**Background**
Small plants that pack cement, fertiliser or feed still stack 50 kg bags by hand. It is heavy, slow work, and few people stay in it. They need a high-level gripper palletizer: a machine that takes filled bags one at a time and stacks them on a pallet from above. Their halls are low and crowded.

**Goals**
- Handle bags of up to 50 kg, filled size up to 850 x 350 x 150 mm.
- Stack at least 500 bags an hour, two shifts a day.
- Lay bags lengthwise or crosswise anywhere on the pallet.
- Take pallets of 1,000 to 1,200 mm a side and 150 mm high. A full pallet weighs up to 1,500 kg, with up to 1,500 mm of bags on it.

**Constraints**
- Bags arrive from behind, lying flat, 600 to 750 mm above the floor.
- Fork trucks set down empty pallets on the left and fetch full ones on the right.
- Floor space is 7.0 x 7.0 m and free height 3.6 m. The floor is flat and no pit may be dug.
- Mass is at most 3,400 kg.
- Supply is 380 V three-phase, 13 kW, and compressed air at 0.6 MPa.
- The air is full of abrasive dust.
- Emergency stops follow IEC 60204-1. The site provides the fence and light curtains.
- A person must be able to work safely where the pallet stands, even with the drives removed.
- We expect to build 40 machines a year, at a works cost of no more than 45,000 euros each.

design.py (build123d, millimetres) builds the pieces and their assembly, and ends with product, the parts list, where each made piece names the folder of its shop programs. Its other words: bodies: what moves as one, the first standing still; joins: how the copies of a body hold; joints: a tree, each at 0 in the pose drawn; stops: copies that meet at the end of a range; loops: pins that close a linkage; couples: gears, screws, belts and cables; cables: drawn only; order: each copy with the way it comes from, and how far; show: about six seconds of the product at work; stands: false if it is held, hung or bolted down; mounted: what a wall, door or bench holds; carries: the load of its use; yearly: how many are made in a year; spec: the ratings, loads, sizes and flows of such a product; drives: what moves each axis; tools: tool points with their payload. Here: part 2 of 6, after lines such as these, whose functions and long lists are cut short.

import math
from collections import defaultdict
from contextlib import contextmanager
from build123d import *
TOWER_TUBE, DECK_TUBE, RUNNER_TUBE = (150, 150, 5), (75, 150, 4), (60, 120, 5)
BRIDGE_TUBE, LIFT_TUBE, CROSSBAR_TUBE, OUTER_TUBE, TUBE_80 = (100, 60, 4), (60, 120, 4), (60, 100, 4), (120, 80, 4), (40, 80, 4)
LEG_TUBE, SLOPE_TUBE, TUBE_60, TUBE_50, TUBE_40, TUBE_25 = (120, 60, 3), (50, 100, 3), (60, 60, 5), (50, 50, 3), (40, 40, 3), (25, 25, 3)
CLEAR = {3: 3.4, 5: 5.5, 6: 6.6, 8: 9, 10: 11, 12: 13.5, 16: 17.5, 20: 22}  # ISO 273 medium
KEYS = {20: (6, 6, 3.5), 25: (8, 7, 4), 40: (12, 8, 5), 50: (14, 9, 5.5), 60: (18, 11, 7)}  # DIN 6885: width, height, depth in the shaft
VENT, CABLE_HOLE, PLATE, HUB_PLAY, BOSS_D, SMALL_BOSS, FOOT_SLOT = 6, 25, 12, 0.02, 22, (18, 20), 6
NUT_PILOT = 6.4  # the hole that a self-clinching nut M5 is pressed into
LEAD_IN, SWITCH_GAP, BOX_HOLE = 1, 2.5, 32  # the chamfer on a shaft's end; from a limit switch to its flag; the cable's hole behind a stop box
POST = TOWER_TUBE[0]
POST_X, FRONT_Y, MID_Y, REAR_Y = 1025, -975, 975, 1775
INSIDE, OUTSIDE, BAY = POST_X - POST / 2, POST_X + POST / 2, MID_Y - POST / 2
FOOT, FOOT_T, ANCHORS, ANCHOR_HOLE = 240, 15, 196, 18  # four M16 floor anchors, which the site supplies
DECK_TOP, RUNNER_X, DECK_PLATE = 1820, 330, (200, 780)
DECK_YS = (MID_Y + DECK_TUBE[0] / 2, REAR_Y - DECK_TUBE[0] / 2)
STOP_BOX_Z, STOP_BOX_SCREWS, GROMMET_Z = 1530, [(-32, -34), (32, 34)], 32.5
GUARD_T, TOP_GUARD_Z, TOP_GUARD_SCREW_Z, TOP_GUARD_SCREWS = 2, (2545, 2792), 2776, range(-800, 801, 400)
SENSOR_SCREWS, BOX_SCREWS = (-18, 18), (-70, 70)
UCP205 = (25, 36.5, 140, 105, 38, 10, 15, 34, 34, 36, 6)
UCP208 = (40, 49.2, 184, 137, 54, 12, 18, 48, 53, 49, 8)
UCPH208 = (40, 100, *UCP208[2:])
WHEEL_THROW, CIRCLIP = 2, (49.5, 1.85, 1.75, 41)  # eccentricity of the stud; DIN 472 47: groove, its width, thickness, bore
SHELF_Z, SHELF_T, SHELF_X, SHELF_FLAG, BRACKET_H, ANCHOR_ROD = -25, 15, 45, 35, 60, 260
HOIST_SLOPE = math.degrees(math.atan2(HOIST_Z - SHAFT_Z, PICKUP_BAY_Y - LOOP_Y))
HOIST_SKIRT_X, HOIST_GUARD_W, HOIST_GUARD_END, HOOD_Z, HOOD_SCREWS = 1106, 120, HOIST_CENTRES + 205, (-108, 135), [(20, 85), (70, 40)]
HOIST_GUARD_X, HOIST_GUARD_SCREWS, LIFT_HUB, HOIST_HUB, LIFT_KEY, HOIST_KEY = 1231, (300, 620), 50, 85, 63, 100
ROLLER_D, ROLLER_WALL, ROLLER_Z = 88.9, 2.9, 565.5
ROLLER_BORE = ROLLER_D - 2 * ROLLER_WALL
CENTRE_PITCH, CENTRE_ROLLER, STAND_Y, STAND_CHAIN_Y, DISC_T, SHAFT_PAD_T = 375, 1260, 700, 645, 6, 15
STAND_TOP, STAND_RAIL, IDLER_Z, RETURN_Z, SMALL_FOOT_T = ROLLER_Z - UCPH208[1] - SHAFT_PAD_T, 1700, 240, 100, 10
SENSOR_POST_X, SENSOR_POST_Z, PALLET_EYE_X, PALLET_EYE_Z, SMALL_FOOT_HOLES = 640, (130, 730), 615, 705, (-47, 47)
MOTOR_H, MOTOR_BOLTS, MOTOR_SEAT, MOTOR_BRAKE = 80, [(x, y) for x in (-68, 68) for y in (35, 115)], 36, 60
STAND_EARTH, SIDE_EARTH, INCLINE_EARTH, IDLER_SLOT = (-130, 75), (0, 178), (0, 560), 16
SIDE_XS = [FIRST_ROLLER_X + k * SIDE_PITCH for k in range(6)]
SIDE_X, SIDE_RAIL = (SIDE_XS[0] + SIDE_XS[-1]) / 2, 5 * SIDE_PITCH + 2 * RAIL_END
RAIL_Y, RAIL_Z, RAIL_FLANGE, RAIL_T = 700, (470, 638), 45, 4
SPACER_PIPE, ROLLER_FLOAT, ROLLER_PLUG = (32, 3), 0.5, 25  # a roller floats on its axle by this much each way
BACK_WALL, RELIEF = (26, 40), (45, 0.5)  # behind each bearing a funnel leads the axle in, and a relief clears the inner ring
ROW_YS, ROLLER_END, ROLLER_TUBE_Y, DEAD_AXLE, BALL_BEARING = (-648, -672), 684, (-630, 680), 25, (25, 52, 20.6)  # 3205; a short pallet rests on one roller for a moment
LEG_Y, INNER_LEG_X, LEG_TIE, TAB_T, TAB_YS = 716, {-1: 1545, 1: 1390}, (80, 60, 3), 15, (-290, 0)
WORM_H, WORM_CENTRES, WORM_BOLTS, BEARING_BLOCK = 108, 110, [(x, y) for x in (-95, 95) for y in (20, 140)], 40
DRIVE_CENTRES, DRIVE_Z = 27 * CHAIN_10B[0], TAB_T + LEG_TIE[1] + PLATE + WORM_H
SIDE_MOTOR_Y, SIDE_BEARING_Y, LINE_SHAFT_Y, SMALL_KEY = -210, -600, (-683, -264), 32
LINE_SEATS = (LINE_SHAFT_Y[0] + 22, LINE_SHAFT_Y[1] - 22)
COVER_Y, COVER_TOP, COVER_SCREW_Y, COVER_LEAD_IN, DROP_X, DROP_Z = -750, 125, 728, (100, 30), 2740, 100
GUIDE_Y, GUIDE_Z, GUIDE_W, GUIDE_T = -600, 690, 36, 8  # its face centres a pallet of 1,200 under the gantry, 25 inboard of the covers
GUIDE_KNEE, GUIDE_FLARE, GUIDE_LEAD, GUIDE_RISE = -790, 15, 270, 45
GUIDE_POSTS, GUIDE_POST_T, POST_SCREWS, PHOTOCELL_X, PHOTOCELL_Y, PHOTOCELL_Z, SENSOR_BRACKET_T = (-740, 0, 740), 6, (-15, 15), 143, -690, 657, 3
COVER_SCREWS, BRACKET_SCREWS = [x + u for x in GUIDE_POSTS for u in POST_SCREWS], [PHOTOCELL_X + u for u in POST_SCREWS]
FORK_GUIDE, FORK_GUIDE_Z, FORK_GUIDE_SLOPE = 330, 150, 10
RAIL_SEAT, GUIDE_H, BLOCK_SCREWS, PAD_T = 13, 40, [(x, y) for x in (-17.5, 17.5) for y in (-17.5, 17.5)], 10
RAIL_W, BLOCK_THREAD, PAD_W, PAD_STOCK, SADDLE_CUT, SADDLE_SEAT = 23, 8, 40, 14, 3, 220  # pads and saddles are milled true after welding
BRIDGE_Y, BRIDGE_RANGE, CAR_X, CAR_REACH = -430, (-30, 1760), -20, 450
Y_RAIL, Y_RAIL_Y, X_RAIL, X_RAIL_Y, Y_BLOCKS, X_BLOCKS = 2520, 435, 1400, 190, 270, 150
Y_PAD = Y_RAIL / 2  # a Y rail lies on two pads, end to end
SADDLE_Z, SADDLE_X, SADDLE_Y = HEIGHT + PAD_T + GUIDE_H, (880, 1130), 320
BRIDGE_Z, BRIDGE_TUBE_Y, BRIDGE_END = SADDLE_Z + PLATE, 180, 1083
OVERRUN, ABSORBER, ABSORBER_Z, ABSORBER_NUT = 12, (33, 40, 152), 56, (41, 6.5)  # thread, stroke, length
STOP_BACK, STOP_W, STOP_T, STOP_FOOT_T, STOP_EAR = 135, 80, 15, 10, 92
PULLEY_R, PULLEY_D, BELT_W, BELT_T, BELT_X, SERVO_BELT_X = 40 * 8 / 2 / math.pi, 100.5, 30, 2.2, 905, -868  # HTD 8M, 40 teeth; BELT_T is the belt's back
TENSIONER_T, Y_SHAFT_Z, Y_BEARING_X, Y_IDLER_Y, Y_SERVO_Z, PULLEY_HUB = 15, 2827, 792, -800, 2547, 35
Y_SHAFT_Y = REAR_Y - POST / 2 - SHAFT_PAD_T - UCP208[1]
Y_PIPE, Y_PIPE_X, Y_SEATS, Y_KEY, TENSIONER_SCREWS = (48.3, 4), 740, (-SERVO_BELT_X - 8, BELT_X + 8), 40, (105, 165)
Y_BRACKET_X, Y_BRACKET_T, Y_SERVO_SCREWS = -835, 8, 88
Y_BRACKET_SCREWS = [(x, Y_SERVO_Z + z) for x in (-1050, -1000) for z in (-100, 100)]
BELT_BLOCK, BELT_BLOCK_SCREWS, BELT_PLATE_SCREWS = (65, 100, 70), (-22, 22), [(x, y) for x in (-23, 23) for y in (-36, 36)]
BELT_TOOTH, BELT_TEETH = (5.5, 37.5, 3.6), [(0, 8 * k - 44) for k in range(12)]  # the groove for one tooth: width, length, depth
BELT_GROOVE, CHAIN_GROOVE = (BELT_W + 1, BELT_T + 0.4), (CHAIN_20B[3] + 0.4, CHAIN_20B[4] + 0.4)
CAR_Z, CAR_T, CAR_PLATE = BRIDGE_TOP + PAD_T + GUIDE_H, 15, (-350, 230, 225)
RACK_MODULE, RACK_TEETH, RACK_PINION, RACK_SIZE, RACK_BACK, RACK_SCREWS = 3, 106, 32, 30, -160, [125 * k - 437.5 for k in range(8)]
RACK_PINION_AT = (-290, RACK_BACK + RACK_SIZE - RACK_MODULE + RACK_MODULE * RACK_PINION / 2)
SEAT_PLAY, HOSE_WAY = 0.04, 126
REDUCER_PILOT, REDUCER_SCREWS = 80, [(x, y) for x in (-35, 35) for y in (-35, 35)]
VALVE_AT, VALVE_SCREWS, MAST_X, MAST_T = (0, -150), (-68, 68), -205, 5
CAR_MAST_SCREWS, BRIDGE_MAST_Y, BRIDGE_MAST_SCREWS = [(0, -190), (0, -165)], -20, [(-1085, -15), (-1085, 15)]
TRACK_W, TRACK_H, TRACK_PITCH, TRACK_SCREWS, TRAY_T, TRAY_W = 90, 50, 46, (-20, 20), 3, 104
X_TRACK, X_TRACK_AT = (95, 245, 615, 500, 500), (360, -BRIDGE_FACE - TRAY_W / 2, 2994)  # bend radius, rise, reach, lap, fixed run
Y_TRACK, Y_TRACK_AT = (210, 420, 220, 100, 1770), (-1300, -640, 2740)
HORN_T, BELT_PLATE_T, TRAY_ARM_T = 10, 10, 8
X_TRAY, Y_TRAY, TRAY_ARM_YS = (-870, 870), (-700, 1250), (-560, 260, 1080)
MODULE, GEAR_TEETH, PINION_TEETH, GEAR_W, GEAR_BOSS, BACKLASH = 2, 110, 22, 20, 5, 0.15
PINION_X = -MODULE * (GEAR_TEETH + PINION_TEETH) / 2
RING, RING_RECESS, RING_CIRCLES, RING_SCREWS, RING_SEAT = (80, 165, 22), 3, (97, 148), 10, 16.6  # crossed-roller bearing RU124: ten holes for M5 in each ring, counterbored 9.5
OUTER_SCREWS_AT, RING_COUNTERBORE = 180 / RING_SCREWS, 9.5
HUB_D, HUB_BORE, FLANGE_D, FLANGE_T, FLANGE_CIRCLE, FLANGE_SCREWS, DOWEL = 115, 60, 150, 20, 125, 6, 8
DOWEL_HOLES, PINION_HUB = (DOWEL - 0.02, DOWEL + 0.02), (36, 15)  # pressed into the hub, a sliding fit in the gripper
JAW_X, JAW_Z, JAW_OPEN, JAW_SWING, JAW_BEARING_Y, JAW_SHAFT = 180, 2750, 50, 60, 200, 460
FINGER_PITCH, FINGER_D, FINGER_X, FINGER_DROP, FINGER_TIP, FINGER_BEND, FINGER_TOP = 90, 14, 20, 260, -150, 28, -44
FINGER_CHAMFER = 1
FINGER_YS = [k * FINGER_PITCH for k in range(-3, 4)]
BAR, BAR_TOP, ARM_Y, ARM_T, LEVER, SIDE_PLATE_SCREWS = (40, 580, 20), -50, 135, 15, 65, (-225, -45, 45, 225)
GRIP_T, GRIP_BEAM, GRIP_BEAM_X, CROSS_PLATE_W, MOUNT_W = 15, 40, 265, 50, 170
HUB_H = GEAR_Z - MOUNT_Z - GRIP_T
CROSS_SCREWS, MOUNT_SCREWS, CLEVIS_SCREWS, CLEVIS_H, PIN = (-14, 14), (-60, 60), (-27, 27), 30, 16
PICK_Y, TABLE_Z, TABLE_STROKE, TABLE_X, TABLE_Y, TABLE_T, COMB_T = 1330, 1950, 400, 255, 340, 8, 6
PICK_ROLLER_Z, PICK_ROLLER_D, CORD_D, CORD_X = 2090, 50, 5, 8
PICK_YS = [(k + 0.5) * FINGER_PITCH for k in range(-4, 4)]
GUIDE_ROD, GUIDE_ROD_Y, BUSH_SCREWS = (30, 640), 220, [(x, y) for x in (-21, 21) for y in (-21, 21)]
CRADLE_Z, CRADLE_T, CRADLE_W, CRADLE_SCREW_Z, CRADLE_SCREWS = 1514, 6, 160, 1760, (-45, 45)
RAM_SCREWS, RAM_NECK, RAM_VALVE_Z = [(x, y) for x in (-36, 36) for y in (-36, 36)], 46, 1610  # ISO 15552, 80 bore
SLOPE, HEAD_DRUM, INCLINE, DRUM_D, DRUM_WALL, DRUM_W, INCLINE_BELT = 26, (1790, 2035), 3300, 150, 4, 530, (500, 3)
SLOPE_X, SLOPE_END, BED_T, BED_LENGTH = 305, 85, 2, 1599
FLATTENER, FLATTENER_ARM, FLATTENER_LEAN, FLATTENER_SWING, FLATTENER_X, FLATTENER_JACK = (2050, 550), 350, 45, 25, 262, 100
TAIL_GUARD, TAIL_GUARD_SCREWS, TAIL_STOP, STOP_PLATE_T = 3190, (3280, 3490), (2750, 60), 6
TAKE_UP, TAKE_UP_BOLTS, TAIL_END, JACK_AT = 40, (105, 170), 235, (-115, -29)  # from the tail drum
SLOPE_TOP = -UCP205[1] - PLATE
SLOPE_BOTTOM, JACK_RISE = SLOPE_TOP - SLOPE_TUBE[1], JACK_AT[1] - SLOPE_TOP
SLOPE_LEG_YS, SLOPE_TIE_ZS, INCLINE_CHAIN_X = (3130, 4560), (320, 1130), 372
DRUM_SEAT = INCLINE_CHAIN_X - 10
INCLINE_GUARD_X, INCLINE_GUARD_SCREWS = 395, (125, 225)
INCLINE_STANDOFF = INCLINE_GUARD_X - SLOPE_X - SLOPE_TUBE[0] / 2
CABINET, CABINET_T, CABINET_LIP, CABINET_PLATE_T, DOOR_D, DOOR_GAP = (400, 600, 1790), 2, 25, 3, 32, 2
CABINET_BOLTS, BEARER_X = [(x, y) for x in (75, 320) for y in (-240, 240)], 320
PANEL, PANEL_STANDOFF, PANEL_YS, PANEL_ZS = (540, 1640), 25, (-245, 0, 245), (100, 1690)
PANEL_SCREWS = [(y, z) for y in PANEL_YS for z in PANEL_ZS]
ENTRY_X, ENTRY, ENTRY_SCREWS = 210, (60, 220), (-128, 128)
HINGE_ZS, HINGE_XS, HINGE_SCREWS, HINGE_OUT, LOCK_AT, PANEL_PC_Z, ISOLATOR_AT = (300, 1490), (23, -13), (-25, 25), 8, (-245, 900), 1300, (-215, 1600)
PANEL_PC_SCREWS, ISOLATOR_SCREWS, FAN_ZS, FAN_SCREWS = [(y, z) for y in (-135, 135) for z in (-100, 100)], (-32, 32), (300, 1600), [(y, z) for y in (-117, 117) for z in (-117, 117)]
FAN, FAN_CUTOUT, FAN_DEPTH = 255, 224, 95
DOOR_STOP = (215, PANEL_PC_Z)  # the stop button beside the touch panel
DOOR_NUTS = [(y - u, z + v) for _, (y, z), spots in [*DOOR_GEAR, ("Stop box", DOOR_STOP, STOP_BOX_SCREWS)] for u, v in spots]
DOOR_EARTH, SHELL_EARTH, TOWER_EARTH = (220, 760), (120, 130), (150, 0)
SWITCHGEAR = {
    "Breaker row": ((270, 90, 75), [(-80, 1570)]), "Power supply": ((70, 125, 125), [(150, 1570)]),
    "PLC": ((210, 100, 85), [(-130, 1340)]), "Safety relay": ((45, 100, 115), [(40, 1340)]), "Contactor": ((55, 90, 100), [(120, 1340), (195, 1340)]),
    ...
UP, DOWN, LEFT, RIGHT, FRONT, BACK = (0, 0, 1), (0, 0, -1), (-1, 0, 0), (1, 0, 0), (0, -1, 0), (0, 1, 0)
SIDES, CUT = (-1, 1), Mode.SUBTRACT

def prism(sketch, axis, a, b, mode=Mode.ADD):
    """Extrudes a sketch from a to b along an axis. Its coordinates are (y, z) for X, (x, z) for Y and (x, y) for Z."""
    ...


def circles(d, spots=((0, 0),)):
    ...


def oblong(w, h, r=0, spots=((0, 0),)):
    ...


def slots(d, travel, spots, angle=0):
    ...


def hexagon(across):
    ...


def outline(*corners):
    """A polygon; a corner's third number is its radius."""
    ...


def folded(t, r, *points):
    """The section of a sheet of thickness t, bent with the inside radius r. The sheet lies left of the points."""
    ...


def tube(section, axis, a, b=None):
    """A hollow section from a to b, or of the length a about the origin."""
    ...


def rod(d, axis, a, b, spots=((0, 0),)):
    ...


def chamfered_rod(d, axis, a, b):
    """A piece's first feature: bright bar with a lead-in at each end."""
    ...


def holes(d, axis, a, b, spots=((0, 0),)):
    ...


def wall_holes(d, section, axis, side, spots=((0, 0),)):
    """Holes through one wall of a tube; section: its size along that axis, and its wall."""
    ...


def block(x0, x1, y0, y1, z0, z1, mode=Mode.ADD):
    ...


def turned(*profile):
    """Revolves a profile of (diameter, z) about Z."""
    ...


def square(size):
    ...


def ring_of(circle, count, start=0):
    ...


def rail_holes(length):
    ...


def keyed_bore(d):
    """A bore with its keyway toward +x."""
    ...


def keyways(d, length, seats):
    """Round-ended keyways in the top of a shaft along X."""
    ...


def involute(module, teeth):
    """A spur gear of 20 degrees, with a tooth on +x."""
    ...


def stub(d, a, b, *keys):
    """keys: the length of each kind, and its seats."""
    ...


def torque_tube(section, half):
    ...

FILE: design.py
def make_sprocket_hood():
    """Closes the hoist guard round the lower sprocket, down to the bearing arm."""
    (z0, z1), w, t = HOOD_Z, HOIST_GUARD_W, GUARD_T
    skirt = HOIST_SKIRT_X - HOIST_GUARD_X - t
    with BuildPart() as part:
        prism(folded(t, 2, (skirt, -w), (t, -w), (t, POST / 2)), "Z", z0, z1 - 5)
        prism(folded(t, 2, (t, z1 - 20), (t, z1), (skirt, z1)), "Y", 5 - w, -40)
        prism(slots(60, POST, [(POST / 2, 0)]), "X", 0, t, CUT)
        holes(CLEAR[5], "X", 0, t, [Vector(spot).rotate(Axis.Z, HOIST_SLOPE) for spot in HOOD_SCREWS])
    return part.part


def standoff(length):
    with BuildPart() as part:
        rod(25, "Z", 0, length)
        holes(8, "Z", length - 20, length)
    return part.part


def make_guard_standoff():
    return standoff(HOIST_GUARD_X - OUTSIDE)


# ---------------------------------------------------------------- centre conveyor

def make_small_foot():
    with BuildPart() as part:
        prism(oblong(130, 70, 6), "Z", 0, SMALL_FOOT_T)
        holes(CLEAR[12], "Z", 0, SMALL_FOOT_T, [(x, 0) for x in SMALL_FOOT_HOLES])
    return part.part


def make_stand_upright():
    with BuildPart() as part:
        tube(TUBE_50, "Z", SMALL_FOOT_T, STAND_TOP - TUBE_50[1])
        holes(BOSS_D, "Y", -TUBE_50[1], TUBE_50[1], [(0, RETURN_Z)])
    return part.part


def make_stand_rail():
    with BuildPart() as part:
        tube(TUBE_50, "X", STAND_RAIL)
    return part.part


def make_idler_rail():
    with BuildPart() as part:
        tube(TUBE_50, "X", CENTRE_PITCH - TUBE_50[0])
        holes(BOSS_D, "Y", -TUBE_50[1], TUBE_50[1])
    return part.part


def make_idler_plate():
    """Its slot tensions the rollers' chain."""
    with BuildPart() as part:
        prism(oblong(CENTRE_PITCH - TUBE_50[0], 60), "Y", -PLATE / 2, PLATE / 2)
        prism(slots(CLEAR[12], IDLER_SLOT, [(0, 0)], 90), "Y", -PLATE, PLATE, CUT)
    return part.part


def make_stand_tie():
    with BuildPart() as part:
        tube(TUBE_50, "Y", 2 * STAND_Y - TUBE_50[0])
        wall_holes(VENT, TUBE_50, "Z", -1)
    return part.part


def make_bearing_pad():
    with BuildPart() as part:
        prism(oblong(UCP205[2], UCP205[4], 4), "Z", -PLATE, 0)
        holes(UCP205[5], "Z", -PLATE, 0, [(s * UCP205[3] / 2, 0) for s in SIDES])
    return part.part


def motor_plate(width, y0, y1, earth, slotted=()):
    with BuildPart() as part:
        prism(oblong(width, y1 - y0, 8, [(0, (y0 + y1) / 2)]), "Z", -PLATE, 0)
        prism(slots(CLEAR[10], FOOT_SLOT, slotted) if slotted else circles(10, MOTOR_BOLTS), "Z", -PLATE, 0, CUT)
        holes(5, "Z", -PLATE, 0, [earth])
    return part.part


def make_stand_motor_plate():
    return motor_plate(CENTRE_PITCH + 20, 10, 140, STAND_EARTH)


def make_sensor_post():
    with BuildPart() as part:
        tube(TUBE_25, "Z", *SENSOR_POST_Z)
    return part.part


def pipe(d, wall, a, b):
    with BuildPart() as part:
        with BuildSketch(Plane.XY.offset(a)):
            Circle(d / 2)
            Circle(d / 2 - wall, mode=CUT)
        extrude(amount=b - a)
    return part.part


def make_centre_roller_tube():
    return pipe(ROLLER_D, ROLLER_WALL, -CENTRE_ROLLER / 2, CENTRE_ROLLER / 2)


def end_disc(bore, axle):
    with BuildPart() as part:
        rod(bore - 0.3, "Z", -DISC_T / 2, DISC_T / 2)
        holes(axle + 0.3, "Z", -DISC_T, DISC_T)
        holes(VENT, "Z", -DISC_T, DISC_T, [((bore + axle) / 4, 0)])
    return part.part


def make_roller_disc():
    return end_disc(ROLLER_BORE, UCPH208[0])


def bright_bar(d, length):
    with BuildPart() as part:
        chamfered_rod(d, "Z", -length / 2, length / 2)
    return part.part


def make_centre_roller_axle():
    return bright_bar(UCPH208[0], 2 * STAND_Y + 70)


# ---------------------------------------------------------------- side conveyors

def make_conveyor_rail():
    (z0, z1) = RAIL_Z
    with BuildPart() as part:
        prism(folded(RAIL_T, 5, (RAIL_FLANGE, z1), (0, z1), (0, z0), (RAIL_FLANGE, z0)), "X", -SIDE_RAIL / 2, SIDE_RAIL / 2)
        holes(CLEAR[10], "Y", 0, RAIL_T, [(x - SIDE_X, ROLLER_Z) for x in SIDE_XS])
        holes(NUT_PILOT, "Z", z1 - RAIL_T, z1, [(-x, COVER_SCREW_Y - RAIL_Y) for x in COVER_SCREWS + BRACKET_SCREWS])
    return part.part


def make_conveyor_foot():
    with BuildPart() as part:
        prism(oblong(230, 110, 6), "Z", 0, SMALL_FOOT_T)
        holes(CLEAR[12], "Z", 0, SMALL_FOOT_T, [(-90, 0), (90, 0)])
    return part.part


def make_conveyor_leg():
    with BuildPart() as part:
        tube(LEG_TUBE, "Z", SMALL_FOOT_T, RAIL_Z[0])
    return part.part


def make_leg_tie():
    with BuildPart() as part:
        tube(LEG_TIE, "Y", 2 * LEG_Y - LEG_TUBE[1])
        wall_holes(VENT, LEG_TIE[1:], "Z", -1, [(0, 200)])
    return part.part


def make_anchor_tab():
    with BuildPart() as part:
        prism(oblong(200, 60, 6, [(60, 0)]), "Z", 0, TAB_T)
        holes(ANCHOR_HOLE, "Z", 0, TAB_T, [(120, 0)])
    return part.part


def make_bearing_block():
    with BuildPart() as part:
        prism(oblong(BEARING_BLOCK, BEARING_BLOCK, 0, [(0, -BEARING_BLOCK / 2)]), "X", -UCP205[2] / 2, UCP205[2] / 2)
        holes(UCP205[5], "Z", -BEARING_BLOCK, 0, [(s * UCP205[3] / 2, 0) for s in SIDES])
    return part.part


def make_cross_member():
    with BuildPart() as part:
        tube(TUBE_40, "Y", 2 * RAIL_Y)
        wall_holes(3, TUBE_40, "X", 1, [(y, 0) for y in SENSOR_SCREWS])
    return part.part


def make_pallet_stop():
    """Ends the outfeed 28 above its rollers, under the truck's forks."""
    with BuildPart() as part:
        tube(TUBE_80, "Y", 2 * RAIL_Y)
        wall_holes(VENT, TUBE_80[1:], "Z", -1)
    return part.part


def make_side_motor_plate():
    return motor_plate(240, 0, 190, SIDE_EARTH, WORM_BOLTS)


def make_fork_guide():
    """Keeps a pallet truck off the infeed conveyor's leg."""
    with BuildPart() as part:
        tube(TUBE_40, "X", -FORK_GUIDE, 20)
        split(bisect_by=Plane.YZ.rotated((0, FORK_GUIDE_SLOPE, 0)), keep=Keep.BOTTOM)
    return part.part


def make_side_roller_tube():
    return pipe(ROLLER_D, ROLLER_WALL, *ROLLER_TUBE_Y)


def make_roller_end():
    """Welded into the tube; holds a 3205 bearing."""
    seat, plug, lip, floor = BALL_BEARING[1] - 0.02, ROLLER_BORE - 0.2, ROLLER_TUBE_Y[1] - ROLLER_END, -BALL_BEARING[2]
    back, wall = lip - ROLLER_PLUG, floor - RELIEF[1]
    with BuildPart() as part:
        turned((BACK_WALL[1], back), (plug - 2, back), (plug, back + 1), (plug, lip), (88, lip), (88, -0.5), (87, 0), (seat + 1, 0), (seat, -0.5), (seat, floor),
               (RELIEF[0], floor), (RELIEF[0], wall), (BACK_WALL[0], wall), (BACK_WALL[0], wall - 1))
    return part.part


def make_dead_axle():
    with BuildPart() as part:
        chamfered_rod(DEAD_AXLE, "Z", -RAIL_Y, RAIL_Y)
        for s in SIDES:
            holes(10, "Z", s * RAIL_Y, s * (RAIL_Y - 26))
    return part.part


def make_axle_spacer():
    return pipe(*SPACER_PIPE, ROLLER_FLOAT, RAIL_Y - ROLLER_END)


def make_line_shaft():
    with BuildPart() as part:
        chamfered_rod(UCP205[0], "X", *LINE_SHAFT_Y)
        keyways(UCP205[0], SMALL_KEY, LINE_SEATS)
    return part.part


def chain_cover(side):
    """Covers the roller chains, and drops at the outer end over the chain from the gearmotor."""
    end, drop, top, lip = SIDE_RAIL / 2, DROP_X - SIDE_X, RAIL_Z[1] + GUARD_T, COVER_Y + COVER_TOP
    notch, brow = end - 60, top - 8
    face = [(-end, top), (-end, RAIL_Z[0], 5), (drop, RAIL_Z[0], 8), (drop, DROP_Z, 78), (drop + 140, DROP_Z, 85), (end + 25, brow, 45), (notch, brow), (notch, top)]
    with BuildPart() as part:
        prism(folded(GUARD_T, 2, (lip, top), (COVER_Y, top), (COVER_Y, 0)), "X", -end, end)
        prism(outline(*[(side * x, *rest) for x, *rest in face]), "Y", COVER_Y, 0, Mode.INTERSECT)
        block(side * notch, side * end, COVER_Y + 6, lip, RAIL_Z[1], top)
        prism(outline((-end, lip), (-end, lip - COVER_LEAD_IN[1]), (COVER_LEAD_IN[0] - end, lip)), "Z", RAIL_Z[1], top, CUT)
        holes(CLEAR[5], "Z", RAIL_Z[1], top, [(x, -COVER_SCREW_Y) for x in COVER_SCREWS + BRACKET_SCREWS * (side < 0)])
    return part.part


def make_left_chain_cover():
    return chain_cover(-1)


def make_right_chain_cover():
    return chain_cover(1)


def make_pallet_guide():
    """The pallet is set against it. Its lead-in flares outward and rises."""
    h, way = GUIDE_W / 2, Vector(LEFT).rotate(Axis.Z, GUIDE_FLARE)
    lead = Plane(Vector(GUIDE_KNEE, 0) + way * 10, way, way.cross(Vector(UP)))
    with BuildPart() as part:
        prism(folded(GUIDE_T, 12, (SIDE_RAIL / 2, 0), (GUIDE_KNEE, 0), lead.origin), "Z", -h, h)
        extrude(lead * outline((0, -h), (160, -h, 180), (GUIDE_LEAD, GUIDE_RISE - h, 6), (GUIDE_LEAD, GUIDE_RISE + h, 6), (160, h, 150), (0, h)), GUIDE_T, dir=-lead.z_dir)
        fillet(part.faces().sort_by(Axis.X)[-1].edges().filter_by(Axis.Y), 6)
        holes(8, "Y", -GUIDE_T, 0, [(x, 0) for x in GUIDE_POSTS])
    return part.part


def make_guide_post():
    y, z, t = GUIDE_Y - GUIDE_T, RAIL_Z[1] + GUARD_T, GUIDE_POST_T
    with BuildPart() as part:
        prism(folded(t, 8, (COVER_Y + 5, z), (y, z), (y, GUIDE_Z + 14)), "X", -25, 25)
        holes(CLEAR[5], "Z", z, z + t, [(x, -COVER_SCREW_Y) for x in POST_SCREWS])
        holes(CLEAR[8], "Y", y - t, y, [(0, GUIDE_Z)])
    return part.part


def make_sensor_bracket():
    """Holds the infeed's photocell back from the pallet; it looks out under the guide."""
    z, t = RAIL_Z[1] + GUARD_T, SENSOR_BRACKET_T
    with BuildPart() as part:
        prism(folded(t, 3, (COVER_Y + 5, z), (PHOTOCELL_Y, z), (PHOTOCELL_Y, PHOTOCELL_Z + 18)), "X", -28, 28)
        holes(CLEAR[5], "Z", z, z + t, [(x, -COVER_SCREW_Y) for x in POST_SCREWS])
        holes(3, "Y", PHOTOCELL_Y - t, PHOTOCELL_Y, [(x, PHOTOCELL_Z) for x in SENSOR_SCREWS])
    return part.part


# ---------------------------------------------------------------- bridge and its drive

def rail_pad(length, shoulder):
    """shoulder: the rail is pushed against a datum edge as it is screwed down."""
    with BuildPart() as part:
        block(-length / 2, length / 2, -PAD_W / 2, PAD_W / 2, 0, PAD_STOCK)
        block(-length / 2, length / 2, -PAD_W / 2, (RAIL_W if shoulder else PAD_W) / 2, PAD_T, PAD_STOCK, CUT)
        holes(6, "Z", 0, PAD_T, rail_holes(length))
    return part.part


def make_y_datum_pad():
    return rail_pad(Y_PAD, True)


def make_y_rail_pad():
    """Its rail is drawn parallel to the other by running the bridge along, and then screwed down."""
    return rail_pad(Y_PAD, False)


def make_x_rail_pad():
    return rail_pad(X_RAIL, True)


def make_rack_pad():
    with BuildPart() as part:
        prism(oblong(22, PAD_T, 0, [(0, PAD_T / 2)]), "X", -500, 500)
        holes(8, "Z", 0, PAD_T, [(x, 0) for x in RACK_SCREWS])
    return part.part


def make_stop_foot():
    """Spreads an end stop's load to the tube's corners; its ear holds a limit switch, M12 x 1."""
    x, ear, tip = STOP_W / 2, STOP_EAR + 14, STOP_BACK + 14
    with BuildPart() as part:
        prism(outline((-x, -45, 5), (x, -45, 5), (ear, 90, 30), (ear, tip, 12), (ear - 30, tip, 12), (x, 60, 10), (-x, 60, 5)), "Z", -STOP_FOOT_T / 2, STOP_FOOT_T / 2)
        holes(12, "Z", -STOP_FOOT_T, STOP_FOOT_T, [(STOP_EAR, STOP_BACK)])
    return part.part


def make_end_stop():
    """Holds a shock absorber between its two nuts."""
    x, top = STOP_W / 2, ABSORBER_Z + 32
    with BuildPart() as part:
        prism(outline((-x, STOP_FOOT_T), (x, STOP_FOOT_T), (x, top, 20), (-x, top, 20)), "Y", -STOP_T / 2, STOP_T / 2)
        holes(ABSORBER[0] + 0.5, "Y", -STOP_T, STOP_T, [(0, ABSORBER_Z)])
    return part.part


def make_shaft_pad():
    with BuildPart() as part:
        prism(oblong(UCP208[2], 60, 5), "Z", -SHAFT_PAD_T, 0)
        holes(UCP208[5], "Z", -SHAFT_PAD_T, 0, [(s * UCP208[3] / 2, 0) for s in SIDES])
    return part.part


def make_cross_tube():
    return torque_tube(Y_PIPE, Y_PIPE_X)


def make_left_cross_stub():
    return stub(UCP208[0], Y_PIPE_X, BELT_X + PULLEY_HUB, (Y_KEY, Y_SEATS))


def make_right_cross_stub():
    return stub(UCP208[0], Y_PIPE_X, BELT_X + PULLEY_HUB, (Y_KEY, Y_SEATS[1:]))


def make_servo_bracket():
    """Slides down the post in its slots to tension the belt."""
    back = REAR_Y - POST / 2
    with BuildPart() as part:
        prism(folded(Y_BRACKET_T, 12, (Y_BRACKET_X, Y_SHAFT_Y - 75), (Y_BRACKET_X, back), (-1080, back)), "Z", Y_SERVO_Z - 130, Y_SERVO_Z + 130)
        prism(slots(CLEAR[10], 16, Y_BRACKET_SCREWS, 90), "Y", back - Y_BRACKET_T, back, CUT)
        holes(60.2, "X", Y_BRACKET_X - Y_BRACKET_T, Y_BRACKET_X, [(Y_SHAFT_Y - 20, Y_SERVO_Z)])
        holes(CLEAR[8], "X", Y_BRACKET_X - Y_BRACKET_T, Y_BRACKET_X, [(Y_SHAFT_Y - 20 + y, Y_SERVO_Z + z) for y, z in square(Y_SERVO_SCREWS)])
    return part.part


def make_belt_tensioner():
    with BuildPart() as part:
        prism(oblong(240, 70, 10, [(80, 0)]), "X", -TENSIONER_T / 2, TENSIONER_T / 2)
        holes(12, "X", -TENSIONER_T, TENSIONER_T)
        prism(slots(CLEAR[10], 24, [(y, 0) for y in TENSIONER_SCREWS]), "X", -TENSIONER_T, TENSIONER_T, CUT)
    return part.part


def saddle(side):
    (x0, x1), y = SADDLE_X, SADDLE_Y
    shape = [(x0, -70, 10), (985, -y, 10), (x1, -y, 6), (x1, y, 6), (985, y, 10), (x0, 70, 10)]
    with BuildPart() as part:
        prism(outline(*[(side * (x - POST_X), v, r) for x, v, r in shape]), "Z", -SADDLE_CUT, PLATE)
        for s in SIDES:
            block(-POST, POST, s * SADDLE_SEAT, s * y, -SADDLE_CUT, 0, CUT)
        holes(CLEAR[6], "Z", 0, PLATE, [(u, v + s * Y_BLOCKS) for u, v in BLOCK_SCREWS for s in SIDES])
        holes(CLEAR[8], "Z", -SADDLE_CUT, PLATE, [(side * (BELT_X - POST_X), v) for v in BELT_BLOCK_SCREWS])
        if side < 0:
            holes(8, "Z", -SADDLE_CUT, PLATE, [(u + POST_X, v + BRIDGE_MAST_Y) for u, v in BRIDGE_MAST_SCREWS])
    return part.part


def make_left_saddle():
    return saddle(-1)


def make_right_saddle():
    return saddle(1)


def make_bridge_tube():
    with BuildPart() as part:
        tube(BRIDGE_TUBE, "X", 2 * BRIDGE_END)
    return part.part


def make_bridge_horn():
    """The bridge is slung by these when it is lifted in."""
    with BuildPart() as part:
        prism(outline((900, 0), (BRIDGE_END, 0), (BRIDGE_END, 65, 6), (900, 98, 6)), "Y", -HORN_T / 2, HORN_T / 2)
        holes(20, "Y", -HORN_T / 2, HORN_T / 2, [(940, 55)])
    return part.part


def make_belt_block():
    w, length, h = BELT_BLOCK
    with BuildPart() as part:
        block(-w / 2, w / 2, -length / 2, length / 2, 0, h)
        prism(oblong(BELT_GROOVE[0], 2 * BELT_GROOVE[1]), "Y", -length / 2, length / 2, CUT)
        holes(6, "Z", 0, 18, BELT_PLATE_SCREWS)
        holes(8, "Z", h - 22, h, [(0, y) for y in BELT_BLOCK_SCREWS])
    return part.part


def make_belt_plate():
    """Its grooves take six teeth of each end of the belt."""
    w, length, depth = BELT_TOOTH
    with BuildPart() as part:
        prism(oblong(*BELT_BLOCK[:2]), "Z", -BELT_PLATE_T, 0)
        prism(slots(w, length - w, BELT_TEETH), "Z", -depth, 0, CUT)
        holes(CLEAR[6], "Z", -BELT_PLATE_T, 0, BELT_PLATE_SCREWS)
    return part.part


def tray(a, b, anchor):
    w = TRAY_W / 2
    with BuildPart() as part:
        prism(folded(TRAY_T, 3, (-w, 32), (-w, -TRAY_T), (w, -TRAY_T), (w, 32)), "X", a, b)
        holes(NUT_PILOT, "Z", -TRAY_T, 0, [(-anchor - 20, y) for y in TRACK_SCREWS])
    return part.part


def make_x_tray():
    return tray(X_TRAY[0] - X_TRACK_AT[0], X_TRAY[1] - X_TRACK_AT[0], X_TRACK[4])


def make_y_tray():
    return tray(Y_TRACK_AT[1] - Y_TRAY[1], Y_TRACK_AT[1] - Y_TRAY[0], Y_TRACK[4])


def make_tray_arm():
    x, z = Y_TRACK_AT[0], Y_TRACK_AT[2] - TRACK_H / 2 - 1 - TRAY_T
    with BuildPart() as part:
        prism(outline((-OUTSIDE, 2885), (-OUTSIDE - 60, 2885, 15), (x + 66, z, 8), (x - 50, z), (x - 50, z - 18, 5), (x + 110, z - 40, 20), (-OUTSIDE - 14, 2805, 6), (-OUTSIDE, 2805)), "Y", -TRAY_ARM_T / 2, TRAY_ARM_T / 2)
    return part.part


def make_bridge_mast():
    """Draws the moving end of the long cable chain."""
    top, x = Y_TRACK_AT[2] + Y_TRACK[1] - TRACK_H / 2, -SADDLE_X[1]
    with BuildPart() as part:
        prism(folded(MAST_T, 7, (Y_TRACK_AT[0] - 45, top - MAST_T), (x, top - MAST_T), (x, BRIDGE_Z), (x + 70, BRIDGE_Z)), "Y", -30, 30)
        holes(CLEAR[8], "Z", BRIDGE_Z, BRIDGE_Z + MAST_T, BRIDGE_MAST_SCREWS)
        holes(5, "Z", top - MAST_T, top, [(Y_TRACK_AT[0] + u, Y_TRACK_AT[1] + Y_TRACK[2] - 20 - BRIDGE_Y - BRIDGE_MAST_Y) for u in TRACK_SCREWS])
    return part.part


# ---------------------------------------------------------------- carriage, swivel and gripper

def make_carriage_plate():
    x0, x1, y = CAR_PLATE
    reducers = (RACK_PINION_AT, (PINION_X, 0))
    with BuildPart() as part:
        prism(outline((x0, -150, 20), (-240, -y, 20), (x1, -y, 20), (x1, y, 20), (x0, y, 20)), "Z", 0, CAR_T)
        holes(HOSE_WAY, "Z", 0, CAR_T)
        holes(RING[1] + SEAT_PLAY, "Z", 0, RING_RECESS)
        holes(REDUCER_PILOT + SEAT_PLAY, "Z", 0, CAR_T, reducers)
        holes(CLEAR[6], "Z", 0, CAR_T, [(a + u, b + v) for a, b in reducers for u, v in REDUCER_SCREWS])
        holes(CLEAR[6], "Z", 0, CAR_T, [(s * X_BLOCKS + u, t * X_RAIL_Y + v) for s in SIDES for t in SIDES for u, v in BLOCK_SCREWS])
        holes(5, "Z", 0, CAR_T, ring_of(RING_CIRCLES[1], RING_SCREWS, OUTER_SCREWS_AT))
        holes(6, "Z", 0, CAR_T, [(VALVE_AT[0] + u, VALVE_AT[1]) for u in VALVE_SCREWS] + [(MAST_X + u, v) for u, v in CAR_MAST_SCREWS])
    return part.part


def make_carriage_mast():
    """Draws the moving end of the short cable chain."""
    top, y, foot = X_TRACK_AT[2] + X_TRACK[1] - TRACK_H / 2, -CAR_PLATE[2], CAR_Z + CAR_T
    with BuildPart() as part:
        prism(folded(MAST_T, 7, (X_TRACK_AT[1] - 45, top - MAST_T), (y, top - MAST_T), (y, foot), (y + 75, foot)), "X", -22, 22)
        holes(CLEAR[6], "Z", foot, foot + MAST_T, CAR_MAST_SCREWS)
        holes(5, "Z", top - MAST_T, top, [(X_TRACK_AT[0] - X_TRACK[2] + 20 - CAR_X - MAST_X, X_TRACK_AT[1] + v) for v in TRACK_SCREWS])
    return part.part


def gear_blank(teeth, hub, bore):
    """A gear as it leaves the lathe; hub: its diameter and length."""
    with BuildPart() as part:
        rod(MODULE * (teeth + 2), "Z", 0, GEAR_W)
        rod(hub[0], "Z", GEAR_W, GEAR_W + hub[1])
        holes(bore, "Z", 0, GEAR_W + hub[1])
    return part.part


def make_swivel_gear():
    with BuildPart() as part:
        prism(involute(MODULE, GEAR_TEETH), "Z", 0, GEAR_W)
        rod(HUB_D, "Z", GEAR_W, GEAR_W + GEAR_BOSS)
        holes(RING[0], "Z", 0, GEAR_W + GEAR_BOSS)
        holes(CLEAR[5], "Z", 0, GEAR_W + GEAR_BOSS, ring_of(RING_CIRCLES[0], RING_SCREWS))
    return part.part


def make_swivel_pinion():
    with BuildPart() as part:
        prism(involute(MODULE, PINION_TEETH), "Z", 0, GEAR_W)
        rod(PINION_HUB[0], "Z", GEAR_W, GEAR_W + PINION_HUB[1])
        prism(keyed_bore(20), "Z", 0, GEAR_W + PINION_HUB[1], CUT)
        holes(6, "X", -18, 0, [(0, GEAR_W + 8)])
    return part.part


def make_swivel_hub():
    """Hollow for the gripper's hoses. Its spigots centre the bearing, the gear and the gripper."""
    pilot, top = RING[0] - SEAT_PLAY, HUB_H + 36
    with BuildPart() as part:
        turned((HUB_BORE, -6), (pilot - 1, -6), (pilot, -5.5), (pilot, 0), (FLANGE_D - 1, 0), (FLANGE_D, 0.5), (FLANGE_D, FLANGE_T - 0.5), (FLANGE_D - 1, FLANGE_T), (HUB_D - 5, FLANGE_T),
               (HUB_D - 5, HUB_H), (pilot, HUB_H), (pilot, top - 1), (pilot - 2, top), (HUB_BORE, top))
        holes(10, "Z", 0, FLANGE_T, ring_of(FLANGE_CIRCLE, FLANGE_SCREWS))
        holes(DOWEL_HOLES[0], "Z", 0, FLANGE_T, ring_of(FLANGE_CIRCLE, 1, 30))
        holes(5, "Z", HUB_H - 14, HUB_H, ring_of(RING_CIRCLES[0], RING_SCREWS))
    return part.part

def make_gripper_mount():
    with BuildPart() as part:
        prism(oblong(2 * GRIP_BEAM_X + GRIP_BEAM, MOUNT_W, 8), "Z", 0, GRIP_T)
        holes(RING[0], "Z", 0, GRIP_T)
        holes(CLEAR[10], "Z", 0, GRIP_T, ring_of(FLANGE_CIRCLE, FLANGE_SCREWS))
        holes(DOWEL_HOLES[1], "Z", 0, GRIP_T, ring_of(FLANGE_CIRCLE, 1, 30))
        holes(CLEAR[8], "Z", 0, GRIP_T, [(s * GRIP_BEAM_X, y) for s in SIDES for y in MOUNT_SCREWS])
    return part.part


def make_gripper_beam():
    half = GRIP_BEAM / 2
    with BuildPart() as part:
        prism(oblong(GRIP_BEAM, GRIP_BEAM), "Y", -JAW_BEARING_Y - CROSS_PLATE_W / 2, JAW_BEARING_Y + CROSS_PLATE_W / 2)
        holes(8, "Z", half - 20, half, [(0, y) for y in MOUNT_SCREWS])
        holes(CLEAR[8], "Z", -half, half, [(0, s * JAW_BEARING_Y + y) for s in SIDES for y in CROSS_SCREWS])
        holes(8, "X", half - 20, half, [(ARM_Y + y, 0) for y in CLEVIS_SCREWS])
    return part.part


def make_gripper_cross_plate():
    with BuildPart() as part:
        prism(oblong(2 * GRIP_BEAM_X + GRIP_BEAM, CROSS_PLATE_W, 6), "Z", 0, GRIP_T)
        holes(UCP205[5], "Z", 0, GRIP_T, [(s * JAW_X + t * UCP205[3] / 2, 0) for s in SIDES for t in SIDES])
        holes(8, "Z", 0, GRIP_T, [(s * GRIP_BEAM_X, y) for s in SIDES for y in CROSS_SCREWS])
    return part.part


def make_jaw_shaft():
    return bright_bar(UCP205[0], JAW_SHAFT)


def make_jaw_arm():
    with BuildPart() as part:
        prism(outline((4, BAR_TOP), (BAR[0] - 4, BAR_TOP), (25, 26, 24), (-48, 26, 24)), "Y", -ARM_T / 2, ARM_T / 2)
        holes(UCP205[0] + 0.3, "Y", -ARM_T, ARM_T)
    return part.part


def make_jaw_crank():
    """An arm with the lever for the cylinder; the lever stands upright at half the swing."""
    lean = math.radians(JAW_SWING / 2)
    at = lambda along, across, r: (along * math.sin(lean) + across * math.cos(lean), along * math.cos(lean) - across * math.sin(lean), r)
    with BuildPart() as part:
        prism(outline((4, BAR_TOP), (BAR[0] - 4, BAR_TOP), at(12, 22, 10), at(LEVER + 16, 16, 15), at(LEVER + 16, -16, 15), at(-12, -26, 20)), "Y", -ARM_T / 2, ARM_T / 2)
        holes(UCP205[0] + 0.3, "Y", -ARM_T, ARM_T)
        holes(PIN, "Y", -ARM_T, ARM_T, [at(LEVER, 0, 0)[:2]])
    return part.part


def make_finger_bar():
    w, length, h = BAR
    with BuildPart() as part:
        prism(oblong(w, h), "Y", -length / 2, length / 2)
        holes(FINGER_D, "Z", -h / 2, h / 2, [(0, y) for y in FINGER_YS])
        holes(6, "X", w / 2 - 14, w / 2, [(y, 0) for y in SIDE_PLATE_SCREWS])
    return part.part


def make_finger():
    with BuildPart() as part:
        with BuildLine():
            FilletPolyline((0, 0, FINGER_TOP), (0, 0, -FINGER_DROP), (FINGER_TIP - FINGER_X, 0, -FINGER_DROP), radius=FINGER_BEND)
        with BuildSketch(Plane.XY.offset(FINGER_TOP)):
            Circle(FINGER_D / 2)
        sweep()
        chamfer([part.faces().sort_by(Axis.X)[0].edge(), part.faces().sort_by(Axis.Z)[-1].edge()], FINGER_CHAMFER)
    return part.part


def make_jaw_side_plate():
    with BuildPart() as part:
        prism(oblong(BAR[1], 150, 10, [(0, BAR[2] / 2 - 75)]), "X", 0, GUARD_T)
        holes(CLEAR[6], "X", 0, GUARD_T, [(y, 0) for y in SIDE_PLATE_SCREWS])
    return part.part


# ---------------------------------------------------------------- pickup table and incline

def make_table_base():
    with BuildPart() as part:
        prism(oblong(2 * TABLE_X, 2 * TABLE_Y), "Z", 0, TABLE_T)
        prism(oblong(140, 230, 25, [(s * 135, t * 160) for s in SIDES for t in SIDES]), "Z", 0, TABLE_T, CUT)
        holes(CLEAR[12], "Z", 0, TABLE_T, [(0, y) for y in (-GUIDE_ROD_Y, 0, GUIDE_ROD_Y)])
    return part.part


def make_table_comb():
    """The fingers swing through its gaps. The motor roller drops into its last slot."""
    z = PICK_ROLLER_Z - TABLE_Z
    top = z + 20
    with BuildPart() as part:
        prism(oblong(2 * TABLE_Y, top + 8, 5, [(0, top / 2 - 4)]), "X", -COMB_T / 2, COMB_T / 2)
        prism(slots(36, 120, [(y, top) for y in FINGER_YS], 90), "X", -COMB_T, COMB_T, CUT)
        prism(slots(12.2, 40, [(PICK_YS[-1], top)], 90), "X", -COMB_T, COMB_T, CUT)
        holes(CLEAR[8], "X", -COMB_T, COMB_T, [(y, z) for y in PICK_YS[:-1]])
    return part.part


def make_table_stem():
    """Lengthens the piston rod, M20 x 1.5."""
    length = TABLE_Z - CRADLE_Z - RAM_NECK
    with BuildPart() as part:
        rod(35, "Z", 0, length)
        holes(20, "Z", 0, 44)
        holes(12, "Z", length - 28, length)
    return part.part


def make_cradle():
    x, top = RUNNER_X - RUNNER_TUBE[0] / 2, CRADLE_SCREW_Z - CRADLE_Z + 30
    with BuildPart() as part:
        prism(folded(CRADLE_T, 8, (-x, top), (-x, 0), (x, 0), (x, top)), "Y", -CRADLE_W / 2, CRADLE_W / 2)
        holes(45.5, "Z", 0, CRADLE_T)
        holes(CLEAR[10], "Z", 0, CRADLE_T, RAM_SCREWS)
        holes(CLEAR[10], "X", -x, x, [(y, CRADLE_SCREW_Z - CRADLE_Z) for y in CRADLE_SCREWS])
        holes(6, "X", x - CRADLE_T, x, [(y, RAM_VALVE_Z - CRADLE_Z) for y in CRADLE_SCREWS])
    return part.part


def make_slope_rail():
    with BuildPart() as part:
        tube(SLOPE_TUBE, "Y", -SLOPE_END, INCLINE + TAIL_END)
        wall_holes(BOSS_D, SLOPE_TUBE[1:], "Z", 1, [(0, INCLINE + y) for y in TAKE_UP_BOLTS])
        wall_holes(5, SLOPE_TUBE[1:], "Z", -1, [(0, y) for y in TAIL_GUARD_SCREWS])
    return part.part


def make_tail_slide():
    """Carries a bearing of the tail drum along the rail, to tension and track the belt."""
    y0, y1 = -UCP205[2] / 2, TAKE_UP_BOLTS[1] + TAKE_UP
    with BuildPart() as part:
        prism(oblong(UCP205[4], y1 - y0, 4, [(0, (y0 + y1) / 2)]), "Z", 0, PLATE)
        holes(UCP205[5], "Z", 0, PLATE, [(0, s * UCP205[3] / 2) for s in SIDES])
        prism(slots(CLEAR[12], TAKE_UP, [(0, y) for y in TAKE_UP_BOLTS], 90), "Z", 0, PLATE, CUT)
    return part.part


def make_jack_lug():
    """Its bolt sets the tail drum's bearing, the flattener's gap or the hoist's gearmotor."""
    with BuildPart() as part:
        prism(outline((-19, -JACK_RISE), (19, -JACK_RISE), (19, 20, 8), (-19, 20, 8)), "Y", -PLATE / 2, PLATE / 2)
        holes(12, "Y", -PLATE, PLATE)
    return part.part


def make_slope_tie():
    with BuildPart() as part:
        tube(TUBE_40, "X", 2 * SLOPE_X - SLOPE_TUBE[0])
        wall_holes(VENT, TUBE_40, "Z", -1)
    return part.part


def under_slope(y):
    """The height of the incline's underside."""
    return HEAD_DRUM[1] + SLOPE_BOTTOM / math.cos(math.radians(SLOPE)) - (y - HEAD_DRUM[0]) * math.tan(math.radians(SLOPE))


def slope_leg(length):
    with BuildPart() as part:
        tube(TUBE_50, "Z", -length, TUBE_50[0])
        split(bisect_by=Plane.XY.rotated((-SLOPE, 0, 0)), keep=Keep.BOTTOM)
        wall_holes(VENT, TUBE_50, "Y", -1, [(0, 25 - length)])
    return part.part


def make_head_prop():
    return slope_leg(under_slope(DECK_YS[1]) - DECK_TOP - SMALL_FOOT_T)


def make_long_leg():
    return slope_leg(under_slope(SLOPE_LEG_YS[0]) - SMALL_FOOT_T)


def make_short_leg():
    return slope_leg(under_slope(SLOPE_LEG_YS[1]) - SMALL_FOOT_T)


def make_flattener_post():
    with BuildPart() as part:
        tube(SLOPE_TUBE, "Z", 0, FLATTENER[1])
        wall_holes(VENT, SLOPE_TUBE, "X", 1, [(0, 40)])
    return part.part


def make_flattener_arm():
    with BuildPart() as part:
        prism(slots(60, FLATTENER_ARM, [(-FLATTENER_ARM / 2, 0)]), "X", -PLATE / 2, PLATE / 2)
        holes(UCP205[0] + 0.3, "X", -PLATE, PLATE)
        holes(CLEAR[12], "X", -PLATE, PLATE, [(-FLATTENER_ARM, 0)])
    return part.part


def make_tail_guard():
    """Closes the tail drum's nip from below; its lip ends 6 under the returning belt."""
    x, z, end = SLOPE_X - SLOPE_TUBE[0] / 2 - 3, SLOPE_BOTTOM - GUARD_T, INCLINE + TAIL_END
    with BuildPart() as part:
        prism(folded(GUARD_T, 2, (TAIL_GUARD, -DRUM_D / 2 - INCLINE_BELT[1] - 6), (TAIL_GUARD, z), (end, z)), "X", -x, x)
        prism(oblong(2 * SLOPE_X + SLOPE_TUBE[0], end - TAIL_GUARD - 10, 8, [(0, (TAIL_GUARD + end) / 2 + 5)]), "Z", z, SLOPE_BOTTOM)
        holes(CLEAR[5], "Z", z, SLOPE_BOTTOM, [(s * SLOPE_X, y) for s in SIDES for y in TAIL_GUARD_SCREWS])
    return part.part


def make_stop_plate():
    """Carries the stop button where the bags are fed."""
    with BuildPart() as part:
        prism(oblong(110, 230, 8, [(0, -TAIL_STOP[1])]), "Z", -STOP_PLATE_T, 0)
        holes(BOX_HOLE, "Z", -STOP_PLATE_T, 0)
        holes(5, "Z", -STOP_PLATE_T, 0, STOP_BOX_SCREWS)
    return part.part


def make_belt_bed():
    """It runs up to the drums, and its flanges shut their nips from the side."""
    x, top = SLOPE_X - SLOPE_TUBE[0] / 2, DRUM_D / 2 - 0.5
    with BuildPart() as part:
        prism(folded(BED_T, 2, (x, SLOPE_TOP - 35), (x, top), (-x, top), (-x, SLOPE_TOP - 35)), "Y", -BED_LENGTH / 2, BED_LENGTH / 2)
    return part.part


def make_incline_motor_plate():
    return motor_plate(180, 0, 2 * (INCLINE_CHAIN_X - MOTOR_SEAT), INCLINE_EARTH)


def make_short_standoff():
    return standoff(INCLINE_STANDOFF)


def make_incline_guard():
    """Covers the chain from the gearmotor to the head drum."""
    with BuildPart() as part:
        prism(folded(GUARD_T, 2, (58, -48), (58, GUARD_T), (-58, GUARD_T), (-58, -48)), "X", -60, DRIVE_CENTRES + 60)
        holes(CLEAR[8], "Z", 0, GUARD_T, [(x, 0) for x in INCLINE_GUARD_SCREWS])
    return part.part


def make_drum_tube():
    return pipe(DRUM_D, DRUM_WALL, -DRUM_W / 2, DRUM_W / 2)


def make_drum_disc():
    return end_disc(DRUM_D - 2 * DRUM_WALL, UCP205[0])


def make_drum_axle():
    return bright_bar(UCP205[0], 2 * SLOPE_X + 50)


def make_head_drum_axle():
    with BuildPart() as part:
        chamfered_rod(UCP205[0], "X", -SLOPE_X - 25, INCLINE_CHAIN_X + 12)
        keyways(UCP205[0], SMALL_KEY, [DRUM_SEAT])
    return part.part


# ---------------------------------------------------------------- cabinet

def hinge_screws(moving):
    return [(HINGE_XS[moving] - DOOR_GAP / 2, z + u) for z in HINGE_ZS for u in HINGE_SCREWS]


def make_cabinet_shell():
    (d, w, h), t = CABINET, CABINET_PLATE_T
    y = w / 2
    with BuildPart() as part:
        prism(folded(CABINET_T, 2, (0, CABINET_LIP - y), (0, -y), (d, -y), (d, y), (0, y), (0, y - CABINET_LIP)), "Z", t, h - t)
        prism(slots(10, 50, [(200, z) for z in range(1100, 1450, 40)]), "Y", -y, CABINET_T - y, CUT)
        holes(NUT_PILOT, "Y", y - CABINET_T, y, hinge_screws(False) + [SHELL_EARTH])
    return part.part


def cabinet_plate(bolts):
    d, w, _ = CABINET
    with BuildPart() as part:
        prism(oblong(d, w, 4, [(d / 2, 0)]), "Z", 0, CABINET_PLATE_T)
        prism(oblong(*ENTRY, 8, [(ENTRY_X, 0)]), "Z", 0, CABINET_PLATE_T, CUT)
        holes(NUT_PILOT, "Z", 0, CABINET_PLATE_T, [(ENTRY_X, y) for y in ENTRY_SCREWS])
        if bolts:
            holes(CLEAR[10], "Z", 0, CABINET_PLATE_T, bolts)
    return part.part


def make_cabinet_floor():
    return cabinet_plate(CABINET_BOLTS)


def make_cabinet_roof():
    return cabinet_plate([])


def make_panel_rail():
    with BuildPart() as part:
        prism(oblong(PANEL_STANDOFF, 15), "Y", -PANEL[0] / 2, PANEL[0] / 2)
        holes(6, "X", -PANEL_STANDOFF / 2, 16 - PANEL_STANDOFF / 2, [(y, 0) for y in PANEL_YS])
    return part.part


def switchgear_screws(name):
    (_, h, _), spots = SWITCHGEAR[name]
    return [(y, z + s * (h / 2 + 9)) for y, z in spots for s in SIDES]


def make_mounting_plate():
    with BuildPart() as part:
        prism(oblong(*PANEL, 6, [(0, CABINET[2] / 2)]), "X", -CABINET_PLATE_T, 0)
        holes(CLEAR[6], "X", -CABINET_PLATE_T, 0, PANEL_SCREWS)
        holes(5, "X", -CABINET_PLATE_T, 0, [spot for name in SWITCHGEAR for spot in switchgear_screws(name)])
    return part.part


def make_cabinet_door():
    """A pan without a seal: both fans blow filtered air in, which keeps dust out of its gap and of the side's slots."""
    _, w, h = CABINET
    y, x0, x1, bend = w / 2, -DOOR_GAP - DOOR_D, -DOOR_GAP, 2 * CABINET_T + 1
    with BuildPart() as part:
        prism(folded(CABINET_T, 2, (x1, y), (x0, y), (x0, -y), (x1, -y)), "Z", bend, h - bend)
        prism(folded(CABINET_T, 2, (x1, h), (x0, h), (x0, 0), (x1, 0)), "Y", bend - y, y - bend)
        holes(NUT_PILOT, "Y", y - CABINET_T, y, hinge_screws(True))
        prism(oblong(240, 170, 3, [(0, PANEL_PC_Z)]), "X", x0, x0 + CABINET_T, CUT)
        prism(oblong(46, 56, 3, [ISOLATOR_AT]), "X", x0, x0 + CABINET_T, CUT)
        holes(22.5, "X", x0, x0 + CABINET_T, [LOCK_AT])
        holes(BOX_HOLE, "X", x0, x0 + CABINET_T, [DOOR_STOP])
        prism(oblong(FAN_CUTOUT, FAN_CUTOUT, 8, [(0, z) for z in FAN_ZS]), "X", x0, x0 + CABINET_T, CUT)
        holes(NUT_PILOT, "X", x0, x0 + CABINET_T, DOOR_NUTS + [DOOR_EARTH])
        holes(CLEAR[5], "X", x0, x0 + CABINET_T, [(LOCK_AT[0] + u, LOCK_AT[1]) for u in ISOLATOR_SCREWS])
    return part.part


# ---------------------------------------------------------------- bought parts

CAP_HEADS = {5: (8.5, 4), 6: (10, 5), 8: (13, 6), 10: (16, 8), 12: (18, 10)}  # head, key
BUTTON_HEADS = {3: (5.7, 1.65, 2), 5: (9.5, 2.75, 3), 6: (10.5, 3.3, 4)}  # head, height, key
HEXAGONS = {5: (8, 3.5, 4.7), 8: (13, 5.3, 6.8), 10: (16, 6.4, 8.4), 12: (18, 7.5, 10.8), 16: (24, 10, 14.8), 20: (30, 12.5, 18)}  # flats, bolt's head, nut


def make_cap_screw(d, length):
    head, key = CAP_HEADS[d]
    with BuildPart() as part:
        turned((0, -length), (d, -length), (d, 0), (head, 0), (head, d), (0, d))
        prism(hexagon(key), "Z", d / 2, d, CUT)
    return part.part


def make_button_screw(d, length):
    head, h, key = BUTTON_HEADS[d]
    with BuildPart() as part:
        turned((0, -length), (d, -length), (d, 0), (head, 0), (head, 0.25 * h), (0.8 * head, 0.7 * h), (0.5 * head, h), (0, h))
        prism(hexagon(key), "Z", h / 3, h, CUT)
    return part.part


def make_bolt(d, length):
    with BuildPart() as part:
        prism(hexagon(HEXAGONS[d][0]), "Z", 0, HEXAGONS[d][1])
        rod(d, "Z", -length, 0)
    return part.part


def make_set_screw(d, length):
    with BuildPart() as part:
        rod(d, "Z", -length, 0)
        prism(hexagon(d / 2), "Z", -d / 3, 0, CUT)
    return part.part


def make_nut(d):
    with BuildPart() as part:
        prism(hexagon(HEXAGONS[d][0]), "Z", 0, HEXAGONS[d][2])
        holes(d, "Z", 0, HEXAGONS[d][2])
    return part.part


def make_lock_nut(d):
    flats, _, h = HEXAGONS[d]
    with BuildPart() as part:
        prism(hexagon(flats), "Z", 0, h)
        turned((d, h), (0.94 * flats, h), (0.8 * flats, h + 0.3 * d), (d, h + 0.3 * d))
        holes(d, "Z", 0, h)
    return part.part


def make_thin_nut(d, flats, h):
    with BuildPart() as part:
        prism(hexagon(flats), "Z", 0, h)
        holes(d, "Z", 0, h)
    return part.part


def make_anchor_rod():
    with BuildPart() as part:
        rod(12, "Z", -ANCHOR_ROD, 0)
    return part.part


def make_washer(bore, d, t):
    return pipe(d, (d - bore) / 2, 0, t)


def make_circlip():
    d, _, t, bore = CIRCLIP
    with BuildPart() as part:
        add(make_washer(bore, d, t))
        block(0, d, -4, 4, 0, t, CUT)
    return part.part


def make_clinch_nut():
    """The sheet flows into the serrations and undercut of its shank, which are left out."""
    with BuildPart() as part:
        turned((5, -0.9), (NUT_PILOT, -0.9), (NUT_PILOT, 0), (8.7, 0), (8.7, 2), (5, 2))
    return part.part


def make_grommet():
    wall = TOWER_TUBE[2]
    with BuildPart() as part:
        turned((18, 3), (32, 3), (32, 0), (CABLE_HOLE, 0), (CABLE_HOLE, -wall), (CABLE_HOLE + 2, -wall), (CABLE_HOLE - 2, -wall - 3), (18, -wall - 3))
    return part.part


def make_key(d, length):
    w, h, depth = KEYS[d]
    with BuildPart() as part:
        prism(slots(w, length - w, [(0, 0)]), "Z", d / 2 - depth, d / 2 - depth + h)
    return part.part


def make_dowel():
    with BuildPart() as part:
        turned((0, 0), (DOWEL - 1, 0), (DOWEL, 1), (DOWEL, 23), (DOWEL - 1, 24), (0, 24))
    return part.part


def make_pillow_block(size):
    """The shaft lies along Y, the foot toward -Z. Its slots are drawn to the bolts' width and their washers left out."""
    _, h, length, bolts, w, bolt, foot, r, ring, ring_w, _ = size
    half = 0.3 * ring_w
    with BuildPart() as part:
        prism(oblong(length, w, 6), "Z", -h, foot - h)
        prism(outline((-r - 3, foot - h), (r + 3, foot - h), (r - 1, 0), (1 - r, 0)), "Y", -half, half)
        rod(2 * r, "Y", -half, half)
        holes(ring + 0.4, "Y", -w, w)
        holes(ring + 10.1, "Y", -5.05, 5.05)
        prism(slots(CLEAR[bolt], FOOT_SLOT, [(s * bolts / 2, 0) for s in SIDES]), "Z", -h, foot - h, CUT)
    return part.part


def insert_screw_y(size):
    return 0.6 * size[9] - size[10] * 0.75


def make_insert(size):
    """The inner ring of a bearing unit, with its balls as a rib."""
    bore, *_, ring, ring_w, screw = size
    with BuildPart() as part:
        rod(ring, "Y", -0.4 * ring_w, 0.6 * ring_w)
        rod(ring + 10, "Y", -5, 5)
        holes(bore, "Y", -ring_w, ring_w)
        holes(screw, "Z", 0, ring, [(0, insert_screw_y(size))])
    return part.part


def make_outer_ring(size):
    bore, outside, w = size
    with BuildPart() as part:
        turned((bore + 9, 0.3), (outside - 8, 0.3), (outside - 8, 0), (outside, 0), (outside, w), (outside - 8, w), (outside - 8, w - 0.3), (bore + 9, w - 0.3))
    return part.part


def make_inner_ring(size):
    bore, _, w = size
    with BuildPart() as part:
        rod(bore + 8.6, "Z", 0, w)
        holes(bore, "Z", 0, w)
    return part.part
